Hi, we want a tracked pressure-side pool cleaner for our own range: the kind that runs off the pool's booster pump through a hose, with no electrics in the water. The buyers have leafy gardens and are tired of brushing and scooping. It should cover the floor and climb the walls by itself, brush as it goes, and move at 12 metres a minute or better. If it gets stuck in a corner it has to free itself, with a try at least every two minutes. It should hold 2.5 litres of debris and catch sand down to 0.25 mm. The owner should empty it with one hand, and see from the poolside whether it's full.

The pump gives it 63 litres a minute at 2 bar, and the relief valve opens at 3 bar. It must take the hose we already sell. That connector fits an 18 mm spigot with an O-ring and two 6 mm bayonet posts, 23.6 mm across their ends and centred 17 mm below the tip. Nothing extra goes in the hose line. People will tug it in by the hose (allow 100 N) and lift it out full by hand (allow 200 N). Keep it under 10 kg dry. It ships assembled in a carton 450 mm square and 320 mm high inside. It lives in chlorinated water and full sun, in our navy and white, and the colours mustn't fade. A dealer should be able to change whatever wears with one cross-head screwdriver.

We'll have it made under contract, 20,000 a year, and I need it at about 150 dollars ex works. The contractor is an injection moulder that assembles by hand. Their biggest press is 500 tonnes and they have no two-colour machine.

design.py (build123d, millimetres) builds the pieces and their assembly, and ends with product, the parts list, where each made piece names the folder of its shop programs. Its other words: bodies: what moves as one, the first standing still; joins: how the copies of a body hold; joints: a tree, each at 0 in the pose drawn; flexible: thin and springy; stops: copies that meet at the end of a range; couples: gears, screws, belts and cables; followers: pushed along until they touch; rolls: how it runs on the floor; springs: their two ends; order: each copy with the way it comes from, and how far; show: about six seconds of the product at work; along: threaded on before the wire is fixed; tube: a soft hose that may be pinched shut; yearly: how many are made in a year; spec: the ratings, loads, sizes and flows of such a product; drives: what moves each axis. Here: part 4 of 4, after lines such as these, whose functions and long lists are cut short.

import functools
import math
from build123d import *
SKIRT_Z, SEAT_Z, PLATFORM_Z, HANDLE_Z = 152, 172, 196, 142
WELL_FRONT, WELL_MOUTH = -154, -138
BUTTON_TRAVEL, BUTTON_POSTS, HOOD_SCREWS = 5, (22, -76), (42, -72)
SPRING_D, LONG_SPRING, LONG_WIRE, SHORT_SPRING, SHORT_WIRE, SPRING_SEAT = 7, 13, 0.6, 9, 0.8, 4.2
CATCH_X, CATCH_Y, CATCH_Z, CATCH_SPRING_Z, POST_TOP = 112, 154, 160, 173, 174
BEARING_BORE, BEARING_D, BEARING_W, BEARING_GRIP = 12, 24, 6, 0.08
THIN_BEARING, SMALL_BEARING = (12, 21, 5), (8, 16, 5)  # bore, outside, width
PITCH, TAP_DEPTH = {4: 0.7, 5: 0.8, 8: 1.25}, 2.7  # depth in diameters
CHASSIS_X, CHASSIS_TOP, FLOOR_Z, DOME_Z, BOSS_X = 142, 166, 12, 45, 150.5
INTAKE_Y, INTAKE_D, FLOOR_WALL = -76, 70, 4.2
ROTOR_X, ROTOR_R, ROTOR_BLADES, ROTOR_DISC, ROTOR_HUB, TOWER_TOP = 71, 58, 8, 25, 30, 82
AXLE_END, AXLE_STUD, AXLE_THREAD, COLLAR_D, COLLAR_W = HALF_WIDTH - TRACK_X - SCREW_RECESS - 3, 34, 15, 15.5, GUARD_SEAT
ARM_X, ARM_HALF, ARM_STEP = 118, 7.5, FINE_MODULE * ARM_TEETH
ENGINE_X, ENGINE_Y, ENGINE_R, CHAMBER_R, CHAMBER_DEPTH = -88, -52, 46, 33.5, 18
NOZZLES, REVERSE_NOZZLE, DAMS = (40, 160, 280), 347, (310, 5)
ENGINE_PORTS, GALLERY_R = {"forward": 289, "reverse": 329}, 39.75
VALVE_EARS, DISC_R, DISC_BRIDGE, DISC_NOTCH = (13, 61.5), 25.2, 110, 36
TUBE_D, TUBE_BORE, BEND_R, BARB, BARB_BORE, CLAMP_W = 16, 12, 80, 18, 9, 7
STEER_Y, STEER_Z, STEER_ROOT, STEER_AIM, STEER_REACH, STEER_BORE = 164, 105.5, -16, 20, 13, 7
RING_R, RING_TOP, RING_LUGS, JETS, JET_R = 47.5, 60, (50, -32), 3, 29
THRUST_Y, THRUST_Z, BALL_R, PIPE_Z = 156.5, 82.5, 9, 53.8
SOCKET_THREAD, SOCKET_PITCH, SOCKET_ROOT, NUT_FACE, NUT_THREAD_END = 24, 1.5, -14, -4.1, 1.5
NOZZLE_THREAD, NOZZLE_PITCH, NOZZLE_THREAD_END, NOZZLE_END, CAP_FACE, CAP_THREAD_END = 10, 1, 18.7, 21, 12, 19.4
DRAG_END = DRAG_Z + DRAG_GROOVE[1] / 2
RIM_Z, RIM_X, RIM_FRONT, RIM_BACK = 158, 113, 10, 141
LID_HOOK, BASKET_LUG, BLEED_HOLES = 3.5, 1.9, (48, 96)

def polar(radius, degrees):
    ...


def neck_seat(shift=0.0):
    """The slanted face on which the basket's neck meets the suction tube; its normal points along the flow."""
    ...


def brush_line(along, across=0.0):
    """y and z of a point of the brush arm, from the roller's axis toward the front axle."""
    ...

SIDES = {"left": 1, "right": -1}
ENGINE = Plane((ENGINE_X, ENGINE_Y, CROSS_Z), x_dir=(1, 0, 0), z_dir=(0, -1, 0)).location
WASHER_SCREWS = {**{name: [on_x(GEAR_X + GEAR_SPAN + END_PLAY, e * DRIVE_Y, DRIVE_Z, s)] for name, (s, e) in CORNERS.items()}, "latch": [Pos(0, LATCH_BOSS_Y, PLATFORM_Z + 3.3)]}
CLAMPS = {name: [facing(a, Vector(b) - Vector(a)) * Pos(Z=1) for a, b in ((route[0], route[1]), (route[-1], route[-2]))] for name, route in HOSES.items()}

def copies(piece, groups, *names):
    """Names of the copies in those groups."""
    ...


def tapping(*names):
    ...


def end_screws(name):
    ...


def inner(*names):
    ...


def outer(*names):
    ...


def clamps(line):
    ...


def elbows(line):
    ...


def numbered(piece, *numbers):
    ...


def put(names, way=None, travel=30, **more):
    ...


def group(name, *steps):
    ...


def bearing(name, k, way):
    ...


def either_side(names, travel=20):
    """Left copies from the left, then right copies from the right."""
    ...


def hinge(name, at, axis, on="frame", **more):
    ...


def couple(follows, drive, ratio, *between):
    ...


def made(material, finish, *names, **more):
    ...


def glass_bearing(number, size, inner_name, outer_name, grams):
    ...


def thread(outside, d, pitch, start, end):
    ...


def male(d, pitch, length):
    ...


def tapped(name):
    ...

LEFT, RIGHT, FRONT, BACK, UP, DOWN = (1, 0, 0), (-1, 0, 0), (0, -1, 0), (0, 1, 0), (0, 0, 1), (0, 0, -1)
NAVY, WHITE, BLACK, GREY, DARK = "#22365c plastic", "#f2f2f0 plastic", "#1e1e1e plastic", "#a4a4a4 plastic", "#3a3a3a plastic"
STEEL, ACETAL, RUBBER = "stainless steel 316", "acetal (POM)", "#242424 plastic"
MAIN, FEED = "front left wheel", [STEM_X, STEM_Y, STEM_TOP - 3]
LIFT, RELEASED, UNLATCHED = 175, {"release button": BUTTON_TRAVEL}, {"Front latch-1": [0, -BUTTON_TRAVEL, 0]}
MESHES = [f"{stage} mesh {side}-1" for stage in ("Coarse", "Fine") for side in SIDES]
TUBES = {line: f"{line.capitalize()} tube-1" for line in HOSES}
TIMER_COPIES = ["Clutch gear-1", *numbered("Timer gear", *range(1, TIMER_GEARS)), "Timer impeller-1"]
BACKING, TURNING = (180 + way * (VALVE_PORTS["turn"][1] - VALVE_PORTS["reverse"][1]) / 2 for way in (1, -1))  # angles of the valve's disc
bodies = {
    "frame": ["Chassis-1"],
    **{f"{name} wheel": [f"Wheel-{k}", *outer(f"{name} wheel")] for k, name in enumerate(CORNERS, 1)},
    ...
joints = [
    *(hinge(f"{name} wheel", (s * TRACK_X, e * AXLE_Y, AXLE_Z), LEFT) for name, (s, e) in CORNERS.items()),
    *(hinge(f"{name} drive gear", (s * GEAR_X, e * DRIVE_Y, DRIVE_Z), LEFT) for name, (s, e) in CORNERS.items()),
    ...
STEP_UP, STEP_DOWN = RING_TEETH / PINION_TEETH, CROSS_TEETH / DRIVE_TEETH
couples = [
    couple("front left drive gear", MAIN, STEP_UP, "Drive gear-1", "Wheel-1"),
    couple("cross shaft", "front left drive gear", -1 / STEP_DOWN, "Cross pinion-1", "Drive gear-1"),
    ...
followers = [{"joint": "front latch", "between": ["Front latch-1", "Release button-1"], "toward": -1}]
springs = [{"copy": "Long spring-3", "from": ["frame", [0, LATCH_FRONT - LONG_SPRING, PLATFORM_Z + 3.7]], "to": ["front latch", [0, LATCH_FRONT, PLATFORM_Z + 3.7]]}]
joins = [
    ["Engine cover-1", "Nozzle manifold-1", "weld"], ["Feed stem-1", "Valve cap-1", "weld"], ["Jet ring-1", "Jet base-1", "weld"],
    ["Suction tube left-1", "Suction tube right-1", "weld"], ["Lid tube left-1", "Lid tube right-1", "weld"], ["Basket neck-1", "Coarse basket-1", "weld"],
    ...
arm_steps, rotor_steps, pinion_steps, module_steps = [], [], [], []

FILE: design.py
for n, (side, s) in enumerate(SIDES.items(), 1):
    out, back = (s, 0, 0), (-s, 0, 0)
    gears = [f"Arm gear-{2 * n - 1}", f"Arm idler-{n}", f"Arm gear-{2 * n}"]
    bodies |= {
        f"{side} rotor": [f"Rotor-{n}", f"Rotor spindle-{n}", f"Rotor spacer-{n}", f"Miter gear-{n + 2}", *inner(f"{side} rotor"), *end_screws(f"{side} rotor")],
        f"{side} brush pinion": [f"Brush pinion-{n}", f"Brush shaft-{n}", gears[0], *inner(f"{side} brush pinion"), *end_screws(f"{side} brush pinion")],
        f"{side} brush idler": [gears[1], *outer(f"{side} brush idler")],
        f"{side} rear latch": [f"Rear latch-{n}"],
    }
    joints += [
        hinge(f"{side} rotor", (s * ROTOR_X, 0, DOME_Z), UP),
        hinge(f"{side} brush pinion", (s * ARM_X, *brush_line(2 * ARM_STEP)), LEFT),
        hinge(f"{side} brush idler", (s * ARM_X, *brush_line(ARM_STEP)), LEFT),
        hinge(f"{side} rear latch", (s * CATCH_X, CATCH_Y, CATCH_Z), RIGHT, range=[0, 12]),
    ]
    couples += [
        {"follows": f"rear {side} wheel", "drive": f"front {side} wheel", "between": [f"Wheel-{n + 2}", f"Wheel-{n}"], "belt": f"Track-{n}"},
        couple(f"{side} rotor", "cross shaft", -s, f"Miter gear-{n + 2}", f"Miter gear-{n}"),
        couple(f"{side} brush pinion", f"front {side} wheel", STEP_UP, f"Brush pinion-{n}", f"Wheel-{n}"),
        couple(f"{side} brush idler", f"{side} brush pinion", -1, gears[1], gears[0]),
    ]
    followers.append({"joint": f"{side} rear latch", "between": [f"Rear latch-{n}", "Coarse basket-1"], "toward": -1})
    springs += [
        {"copy": f"Long spring-{n}", "from": ["frame", [s * BUTTON_POSTS[0], BUTTON_POSTS[1], PLATFORM_Z]], "to": ["release button", [s * BUTTON_POSTS[0], BUTTON_POSTS[1], PLATFORM_Z + LONG_SPRING]]},
        {"copy": f"Short spring-{n}", "from": ["frame", [s * CATCH_X, CATCH_Y + SPRING_SEAT, CATCH_SPRING_Z]], "to": [f"{side} rear latch", [s * CATCH_X, CATCH_Y + SPRING_SEAT - SHORT_SPRING, CATCH_SPRING_Z]]},
    ]
    joins += [
        [f"End brush-{n}", f"Brush hub-{n}", "overmould"], [f"Lid tube {side}-1", "Clear dome-1", "weld"], [f"Latch pin-{n}", "Rear grille-1", "press"],
        [f"Front float {side}-1", "Top cover-1", "glue"], [f"Rear float-{n}", "Chassis-1", "glue"], [f"Side float-{n}", "Chassis-1", "glue"],
        [f"Suction tube {side}-1", "Jet ring-1", "weld"], [*outer(f"{side} brush idler"), gears[1], "press"],
        *([f"Roller blades-{n}", c, "press"] for c in numbered("Roller core", 2 * n - 1, 2 * n)),
        *([c, f"{holder}-{n}", "press"] for c, holder in zip(outer(f"{side} arm"), ("Brush arm", "Arm cover"))),
    ]
    rotor_steps += [
        bearing(f"{side} rotor", 0, DOWN),
        group(f"{side} rotor", put(f"Rotor-{n}"), put(f"Rotor spindle-{n}", UP), put(end_screws(f"{side} rotor")[0], DOWN, 15)), put(f"@{side} rotor", DOWN, 90),
        put(f"Rotor spacer-{n}", UP, 50), bearing(f"{side} rotor", 1, UP), put(f"Miter gear-{n + 2}", UP), put(end_screws(f"{side} rotor")[1], UP, 15),
    ]
    arm_steps += [
        group(f"{side} roller half", put(f"Roller blades-{n}"), put(f"Roller core-{2 * n - 1}", back, 60), put(f"Roller core-{2 * n}", out, 65)), put(f"@{side} roller half", out, 160),
        group(f"{side} arm cover", put(f"Arm cover-{n}"), bearing(f"{side} arm", 1, out)),
        group(f"{side} idler", put(gears[1]), bearing(f"{side} brush idler", 0, back)),
        group(f"{side} arm", put(f"Brush arm-{n}"), bearing(f"{side} arm", 0, back), *(put(g, back) for g in (gears[0], f"@{side} idler", gears[2])), put(f"@{side} arm cover", back),
              put(tapping(f"{side} arm"), back, 20)),
        put(f"@{side} arm", out, 60),
        group(f"{side} end brush", put(f"Brush hub-{n}"), put(f"End brush-{n}", in_place="poured")), put(f"@{side} end brush", out), put(f"Brush screw-{n}", out, 20),
    ]
    pinion_steps += [
        group(f"{side} brush pinion", put(f"Brush pinion-{n}"), put(f"Brush shaft-{n}", back, 40), put(end_screws(f"{side} brush pinion")[0], out, 15)),
        put(f"@{side} brush pinion", out, 70), put(end_screws(f"{side} brush pinion")[1], back, 15),
    ]
    for k, end in ((n, "front"), (n + 2, "rear")):
        gear, name = f"{end} {side} drive gear", f"{end} {side}"
        module_steps += [
            group(gear, put(f"Drive gear-{k}"), bearing(gear, 0, back), bearing(gear, 1, out)), put(f"@{gear}", out), put(copies("Washer screw", WASHER_SCREWS, name), out, 20),
            group(f"{name} wheel", put(f"Wheel-{k}"), bearing(f"{name} wheel", 0, back), bearing(f"{name} wheel", 1, out)),
        ]
    module_steps += [
        group(f"{side} track", put(f"Track-{n}"), put(f"@front {side} wheel", out, 40), put(f"@rear {side} wheel", out, 40)), put(f"@{side} track", out, 45),
        put(f"Side plate-{n}", out), put(numbered("Hub screw", n, n + 2), out, 25),
    ]
line_steps = []
for line in ENGINE_PORTS:
    ends = [tuple(place.z_axis.direction * -1) for place in CLAMPS[line]]
    line_steps.append(group(f"{line} line", put(TUBES[line]), *(put(c, way, 15) for pieces in (clamps(line), elbows(line)) for c, way in zip(pieces, ends))))

order = [
    put("Chassis-1"),
    *rotor_steps,
    bearing("cross shaft", 0, LEFT), bearing("cross shaft", 1, RIGHT), bearing("left brush pinion", 0, LEFT), bearing("right brush pinion", 0, RIGHT),
    group("cross shaft", put("Cross shaft-1"), put("Miter gear-1", LEFT, 110), put("Miter gear-2", RIGHT, 110), put("Engine gear-1", RIGHT, 60), put(numbered("Gear pin", 1, 2, 3), UP, 20)),
    put("@cross shaft", UP, 90), put("Wave spring-1", LEFT, 15), *either_side(numbered("Cross pinion", 1, 2), 40), *either_side(numbered("Pinion screw", 1, 2), 35),
    group("brush unit", put("Roller shaft-1"), put("Centre support-1", LEFT, 160), *arm_steps),
    put("@brush unit", (0, -0.56, 0.83), 160), *either_side(tapping("arm mounts")), put(tapping("support"), UP, 20),
    *either_side(numbered("Inner plate", 1, 2)), *either_side(tapping("inner plates")), *either_side(numbered("Axle", 1, 3, 2, 4), 40),
    put(numbered("Axle nut", 1, 3), RIGHT, 15), put(numbered("Axle nut", 2, 4), LEFT, 15), *pinion_steps,
    # Engine, valve and jets are piped together on the bench, and go in as one
    group("turbine", put("Turbine-1"), put("Turbine shaft-1", BACK), put(end_screws("turbine")[0], FRONT, 15)),
    group("manifold", put("Nozzle manifold-1"), put("Engine cover-1", FRONT)),
    group("engine", put("Engine housing-1"), bearing("turbine", 0, FRONT), bearing("turbine", 1, BACK), put("@turbine", FRONT, 50), put("Engine pinion-1", BACK),
          put(end_screws("turbine")[1], BACK, 15), put("@manifold", FRONT), put(tapping("engine"), BACK, 20)),
    group("valve disc", put("Valve disc-1"), put("Clutch O-ring-1", UP, 10), put("Clutch gear-1", UP, 15)),
    group("valve cap", put("Valve cap-1"), put("Cap O-ring-1", DOWN, 10), put("Feed stem-1", UP), put("Stem O-ring-1", UP, 10)),
    group("valve", put("Valve body-1"), put(numbered("Timer pin", 1, 2), UP, 55), *(put(c, UP, 55) for c in ("@valve disc", *TIMER_COPIES[1:-1], "Thrust washer-1", TIMER_COPIES[-1])),
          put("@valve cap", UP), put(tapping("valve cap"), UP, 20), put(elbows("turn"), DOWN, 15)),
    group("suction tube", put("Suction tube left-1"), put("Suction tube right-1", RIGHT)),
    group("jets", put("Jet base-1"), put("Jet ring-1", UP), put("Plug O-ring-1", UP, 10)),
    *line_steps,
    group("water unit", put("@engine"), put("@forward line", FRONT), put("@reverse line", FRONT), put("@valve", UP, 60), put("@jets", DOWN, 60),
          put("@suction tube", UP, 130)),
    put("@water unit", path=[[4, 0, 0], [0, 0, 160]]), put(tapping("engine feet", "jets", "valve"), UP, 20),
    # The two long tubes go on their front barbs and take their clamps; the grille's barbs are then pushed into their rear ends
    put(TUBES["thrust"], BACK, 200), put(TUBES["turn"], in_place="threaded"), *(put(c, along=TUBES[line]) for line in ("thrust", "turn") for c in clamps(line)),
    group("grille", put("Rear grille-1"), put("Jet socket-1", FRONT), put("Steering nozzle-1", BACK, 45), put("Jet O-ring-1", BACK), put("Thrust jet-1", BACK), put("Jet nut-1", BACK),
          put("Adjuster O-ring-1", BACK), put("Flow adjuster-1", BACK)),
    put("@grille", BACK, 60), *either_side(tapping("grille")),
    put(numbered("Rear float", 1, 2), UP, 130), put("Side float-1", RIGHT, 20), put("Side float-2", LEFT, 20),
    put("Fascia-1", FRONT, 60), *either_side(tapping("fascia")),
    group("cover", put("Top cover-1"), put("Front latch-1", UP), put(copies("Washer screw", WASHER_SCREWS, "latch"), UP, 20), put(numbered("Long spring", 1, 2, 3), UP),
          put("Release button-1", UP, 40), put("Button hood-1", UP, 60), put(tapping("hood"), DOWN, 20), put([f"Front float {side}-1" for side in SIDES], DOWN, 110)),
    put("@cover", UP, 200), *either_side(tapping("cover")),
    *module_steps,
    # The meshes are heat-sealed into the moulded frames
    group("coarse basket", put("Coarse basket-1"), put(MESHES[:2], UP, 110), put("Basket neck-1", FRONT), put("Lid clip-1", neck_seat().y_dir * -1)),
    group("fine basket", put("Fine basket-1"), put(MESHES[2:], UP, 110), put("Bypass flap-1", BACK)),
    group("lid tube", put("Lid tube left-1"), put("Lid tube right-1", RIGHT)),
    group("lid", put("Clear dome-1"), put("@lid tube", DOWN, 100), put("Lid frame-1", UP, 120), put("Badge plate-1", UP), put(tapping("dome"), DOWN, 20),
          put("Rim seal-1", DOWN, 20)),
    # The lid's hooks go through the basket's tabs while it stands open; it then swings shut over the clip
    group("canister", put("@coarse basket"), put("@fine basket", DOWN, 120),
          put("@lid", turn={"at": [0, RIM_BACK - 2, RIM_Z + 4], "axis": RIGHT, "angle": 20}, path=[[0, 0, 0.8], [0, -LID_HOOK - 0.5, 1.4], [0, 0, 120]])),
    put(numbered("Rear latch", 1, 2), UP, 40), *(put(f"Latch pin-{k}", path=[[-25 * s, 0, 0], [0, 20, 0]]) for k, s in enumerate(SIDES.values(), 1)),
    put(numbered("Short spring", 1, 2), UP, 20),
    # The canister's rim swings the rear latches back on their pins
    put("@canister", UP, 230, aside=UNLATCHED),
]

product = {
    "name": "Tracked pressure-side pool cleaner",
    "yearly": 20000,
    "pieces": {
        **made("ASA", NAVY, "Top cover", "Button hood", "Lid frame", "Rear grille"),
        **made("ASA", DARK, "Jet socket", threads=[thread(True, SOCKET_THREAD, SOCKET_PITCH, NUT_THREAD_END, NUT_FACE)]),
        **made("ASA", DARK, "Steering nozzle"),
        **made("ASA", WHITE, "Fascia", "Side plate"),
        **made("ASA", "#3c36a8 plastic", "Badge plate"),
        **made("PBT-GF30", DARK, "Chassis", "Inner plate", "Brush arm", "Arm cover", "Drive gear", "Brush pinion", "Engine pinion", "Arm idler", "Centre support"),
        **made("ABS", DARK, "Jet ring", "Jet base", "Suction tube left", "Suction tube right"),
        **made("copolyester", "clear", "Clear dome", "Lid tube left", "Lid tube right"),
        **made("PP", BLACK, "Coarse basket", "Basket neck", "Lid clip"),
        **made("PP", GREY, "Fine basket"),
        **made("fabric", "white fabric", *(c[:-2] for c in MESHES)),  # polyester mesh, 600 and 200 microns
        **made("foam", "black rubber", "Rim seal"),  # closed-cell EPDM sponge
        **made("TPU", RUBBER, "Track"),
        **made("TPE", RUBBER, "Roller blades", "End brush", "Bypass flap"),
        **made("foam", "white foam", "Front float left", "Front float right", "Rear float", "Side float"),  # rigid closed-cell foam
        **made(ACETAL, GREY, "Release button", "Front latch", "Rear latch"),
        **made(ACETAL, DARK, "Wheel", "Rotor", "Roller core"),
        **made(ACETAL, DARK, "Thrust jet", threads=[thread(True, NOZZLE_THREAD, NOZZLE_PITCH, NOZZLE_THREAD_END, DRAG_END)]),
        **made(ACETAL, DARK, "Flow adjuster", threads=[thread(False, NOZZLE_THREAD, NOZZLE_PITCH, DRAG_END, CAP_THREAD_END)]),
        **made(ACETAL, DARK, "Jet nut", threads=[thread(False, SOCKET_THREAD, SOCKET_PITCH, NUT_FACE, NUT_THREAD_END)]),
        **made(ACETAL, WHITE, "Cross pinion", "Miter gear", "Engine gear", "Arm gear", "Turbine", "Valve disc", "Clutch gear", "Timer gear", "Timer impeller", "Rotor spacer"),
        **made("PP-GF30", GREY, "Engine housing", "Nozzle manifold", "Engine cover", "Hose elbow"),
        **made("PP-GF30", DARK, "Valve body", "Valve cap", "Feed stem", "Brush hub"),
        **made(STEEL, STEEL, "Axle", threads=[thread(True, 8, PITCH[8], -AXLE_STUD, AXLE_THREAD - AXLE_STUD), thread(False, 5, PITCH[5], AXLE_END, AXLE_END - 5 * TAP_DEPTH)]),
        **{name: made(STEEL, STEEL, name, threads=tapped(name.split()[0].lower()))[name] for name in ("Cross shaft", "Rotor spindle", "Turbine shaft", "Brush shaft", "Roller shaft")},
        **made(STEEL, STEEL, "Long spring", "Short spring"),
        **glass_bearing(6901, (BEARING_BORE, BEARING_D, BEARING_W), "Inner race", "Outer race", (1, 2.5)),
        **glass_bearing(6801, THIN_BEARING, "Thin inner race", "Thin outer race", (0.5, 1.3)),
        **glass_bearing(688, SMALL_BEARING, "Small inner race", "Small outer race", (0.3, 0.9)),
        "Tapping screw": {"bought": "TAPPING 3.5x13", "finish": STEEL, "material": STEEL},
        "Washer screw": {"bought": "tapping screw 3.5 x 9.5 with captive washer, cross recess, A4", "material": STEEL, "finish": STEEL, "grams": 2, "threads": male(3.5, -1.3, 9.5)},
        "Shaft screw": {"bought": "screw M4 x 8 with captive washer and locking patch, cross recess, A4", "material": STEEL, "finish": STEEL, "grams": 2.2, "threads": male(4, 0.7, 8)},
        "Hub screw": {"bought": "large-head screw M5 x 12 with locking patch, cross recess, A4 black", "material": STEEL, "finish": "blackened steel", "grams": 8, "threads": male(5, 0.8, 12)},
        "Brush screw": {"bought": "screw M5 x 12 with a head of 26 and locking patch, cross recess, A4 black", "material": STEEL, "finish": "blackened steel", "grams": 17, "threads": male(5, 0.8, 12)},
        "Pinion screw": {"bought": "screw M4 x 25 with captive washer and locking patch, cross recess, A4", "material": STEEL, "finish": STEEL, "grams": 3.6, "threads": male(4, 0.7, 25)},
        "Gear pin": {"bought": "spring pin ISO 8752, 2 x 12, stainless", "material": STEEL, "finish": STEEL, "grams": 0.2},
        "Wave spring": {"bought": "wave spring 12.3 x 15, free height 3.5, 15 N at 1.5, stainless", "material": STEEL, "finish": STEEL, "grams": 0.3},
        "Thrust washer": {"bought": "ISO7089 M3", "material": STEEL, "finish": STEEL},
        "Axle nut": {"bought": "ISO7040 M8", "material": STEEL, "finish": STEEL},
        "Timer pin": {"bought": "ISO2338 3x50", "material": STEEL, "finish": STEEL},
        "Latch pin": {"bought": "knurled pin 3 x 24, A4", "material": STEEL, "finish": STEEL, "grams": 1.3},
        "Stem O-ring": {"bought": "ORING 15.5x1.5", "material": "rubber EPDM"},
        "Jet O-ring": {"bought": "ORING 12.5x2", "material": "rubber EPDM"},
        "Adjuster O-ring": {"bought": "ORING 8x1.5", "material": "rubber EPDM"},
        "Plug O-ring": {"bought": "ORING 14x2", "material": "rubber EPDM"},
        "Clutch O-ring": {"bought": "ORING 30x1.5", "material": "rubber EPDM"},
        "Cap O-ring": {"bought": "O-ring 72 x 1.5", "material": "rubber EPDM", "grams": 0.5},
        **{tube[:-2]: {"bought": f"polyurethane tube 16 x 12, {line} line", "material": "TPU", "finish": "#3a3a3a plastic", "tube": TUBE_D} for line, tube in TUBES.items()},
        "Tube clamp": {"bought": "stepless ear clamp 17.0, stainless", "material": STEEL, "finish": STEEL, "grams": 2.2, "flexible": True},
    },
    "bodies": bodies,
    "joins": joins,
    "joints": joints,
    "stops": [
        {"joint": "release button", "at": 0, "between": ["Release button-1", "Button hood-1"]},
        {"joint": "release button", "at": BUTTON_TRAVEL, "between": ["Release button-1", "Top cover-1"]},
        {"joint": "canister", "at": 0, "between": ["Lid frame-1", "Top cover-1"]},
    ],
    "couples": couples,
    "followers": followers,
    "springs": springs,
    # Water is the only supply: 63 litres a minute at 2 bar pass the timer, then the engine's nozzles, the three jets and the thrust jet. Nothing is electric.
    # The engine takes 0.4 kg/s and is geared down by 21.3 to 1; its rating is for wheels, brushes and rotors together.
    # The timer turns about once a minute. It backs the cleaner for 6 seconds, then rests the engine and feeds the steering nozzle for 6: 0.5 kg/s at 13 m/s push the tail
    # sideways with 6 N and 1 N m, against 4 N and 0.6 N m of the tracks' friction. The timer's peak is where its clutch slips.
    "drives": [
        {"joint": MAIN, "by": ["Nozzle manifold-1", "Turbine-1"], "rated": 2, "peak": 2.2, "speed": 180},
        {"joint": "valve disc", "by": ["Valve cap-1", "Timer impeller-1"], "rated": 0.3, "peak": 0.6, "speed": 6},
    ],
    "rolls": {"along": FRONT, "wheels": [[f"front {side} wheel", f"Wheel-{k}"] for k, side in enumerate(SIDES, 1)], "driven_by": MAIN},
    "order": order,
    "show": [
        {"move": {MAIN: 270, "valve disc": BACKING - DISC_NOTCH / 2}, "seconds": 1.5, "steady": True},
        {"move": {MAIN: 0, "valve disc": BACKING + DISC_NOTCH / 2}, "seconds": 1.5, "steady": True},
        {"move": {"thrust jet.lean": 18, "valve disc": TURNING}, "seconds": 0.4},
        {"move": RELEASED, "seconds": 0.4},
        {"move": {"canister": 150}, "seconds": 1.2},
        {"move": {"canister": 0}, "seconds": 1},
        {"move": {"release button": 0}, "seconds": 0.3},
    ],
    "spec": {
        "size": [394, 394, 273],
        "grams": 8200,
        # The full cleaner lifted by its handle, a pull on the hose, and the relief valve's pressure
        "loads": [{"on": "Top cover-1", "newtons": 200, "way": UP, "at": [0, WELL_FRONT - 8, HANDLE_Z]}, {"on": "Feed stem-1", "newtons": 100, "way": UP, "at": FEED},
                  {"in": "Valve body-1", "bar": 3}],
        "flows": [
            {"of": "water", "bar": 2, "in": FEED, "out": list((ENGINE * Pos(*polar(25, NOZZLES[1] - 90), -1.5)).position), "bore": 2},
            {"of": "water", "bar": 2, "in": FEED, "out": list((ENGINE * Pos(*polar(GALLERY_R, REVERSE_NOZZLE), CHAMBER_DEPTH / 2)).position), "open": {"valve disc": BACKING}, "bore": 3},
            {"of": "water", "bar": 2, "in": FEED, "out": [9, STEER_Y + 3, STEER_Z], "open": {"valve disc": TURNING}, "bore": 5},
            {"of": "water", "bar": 2, "in": FEED, "out": [0, INTAKE_Y + JET_R, RING_TOP + 7], "bore": 3},
            {"of": "water", "bar": 2, "in": FEED, "out": [0, THRUST_Y + 18, THRUST_Z], "bore": 5},
        ],
    },
}
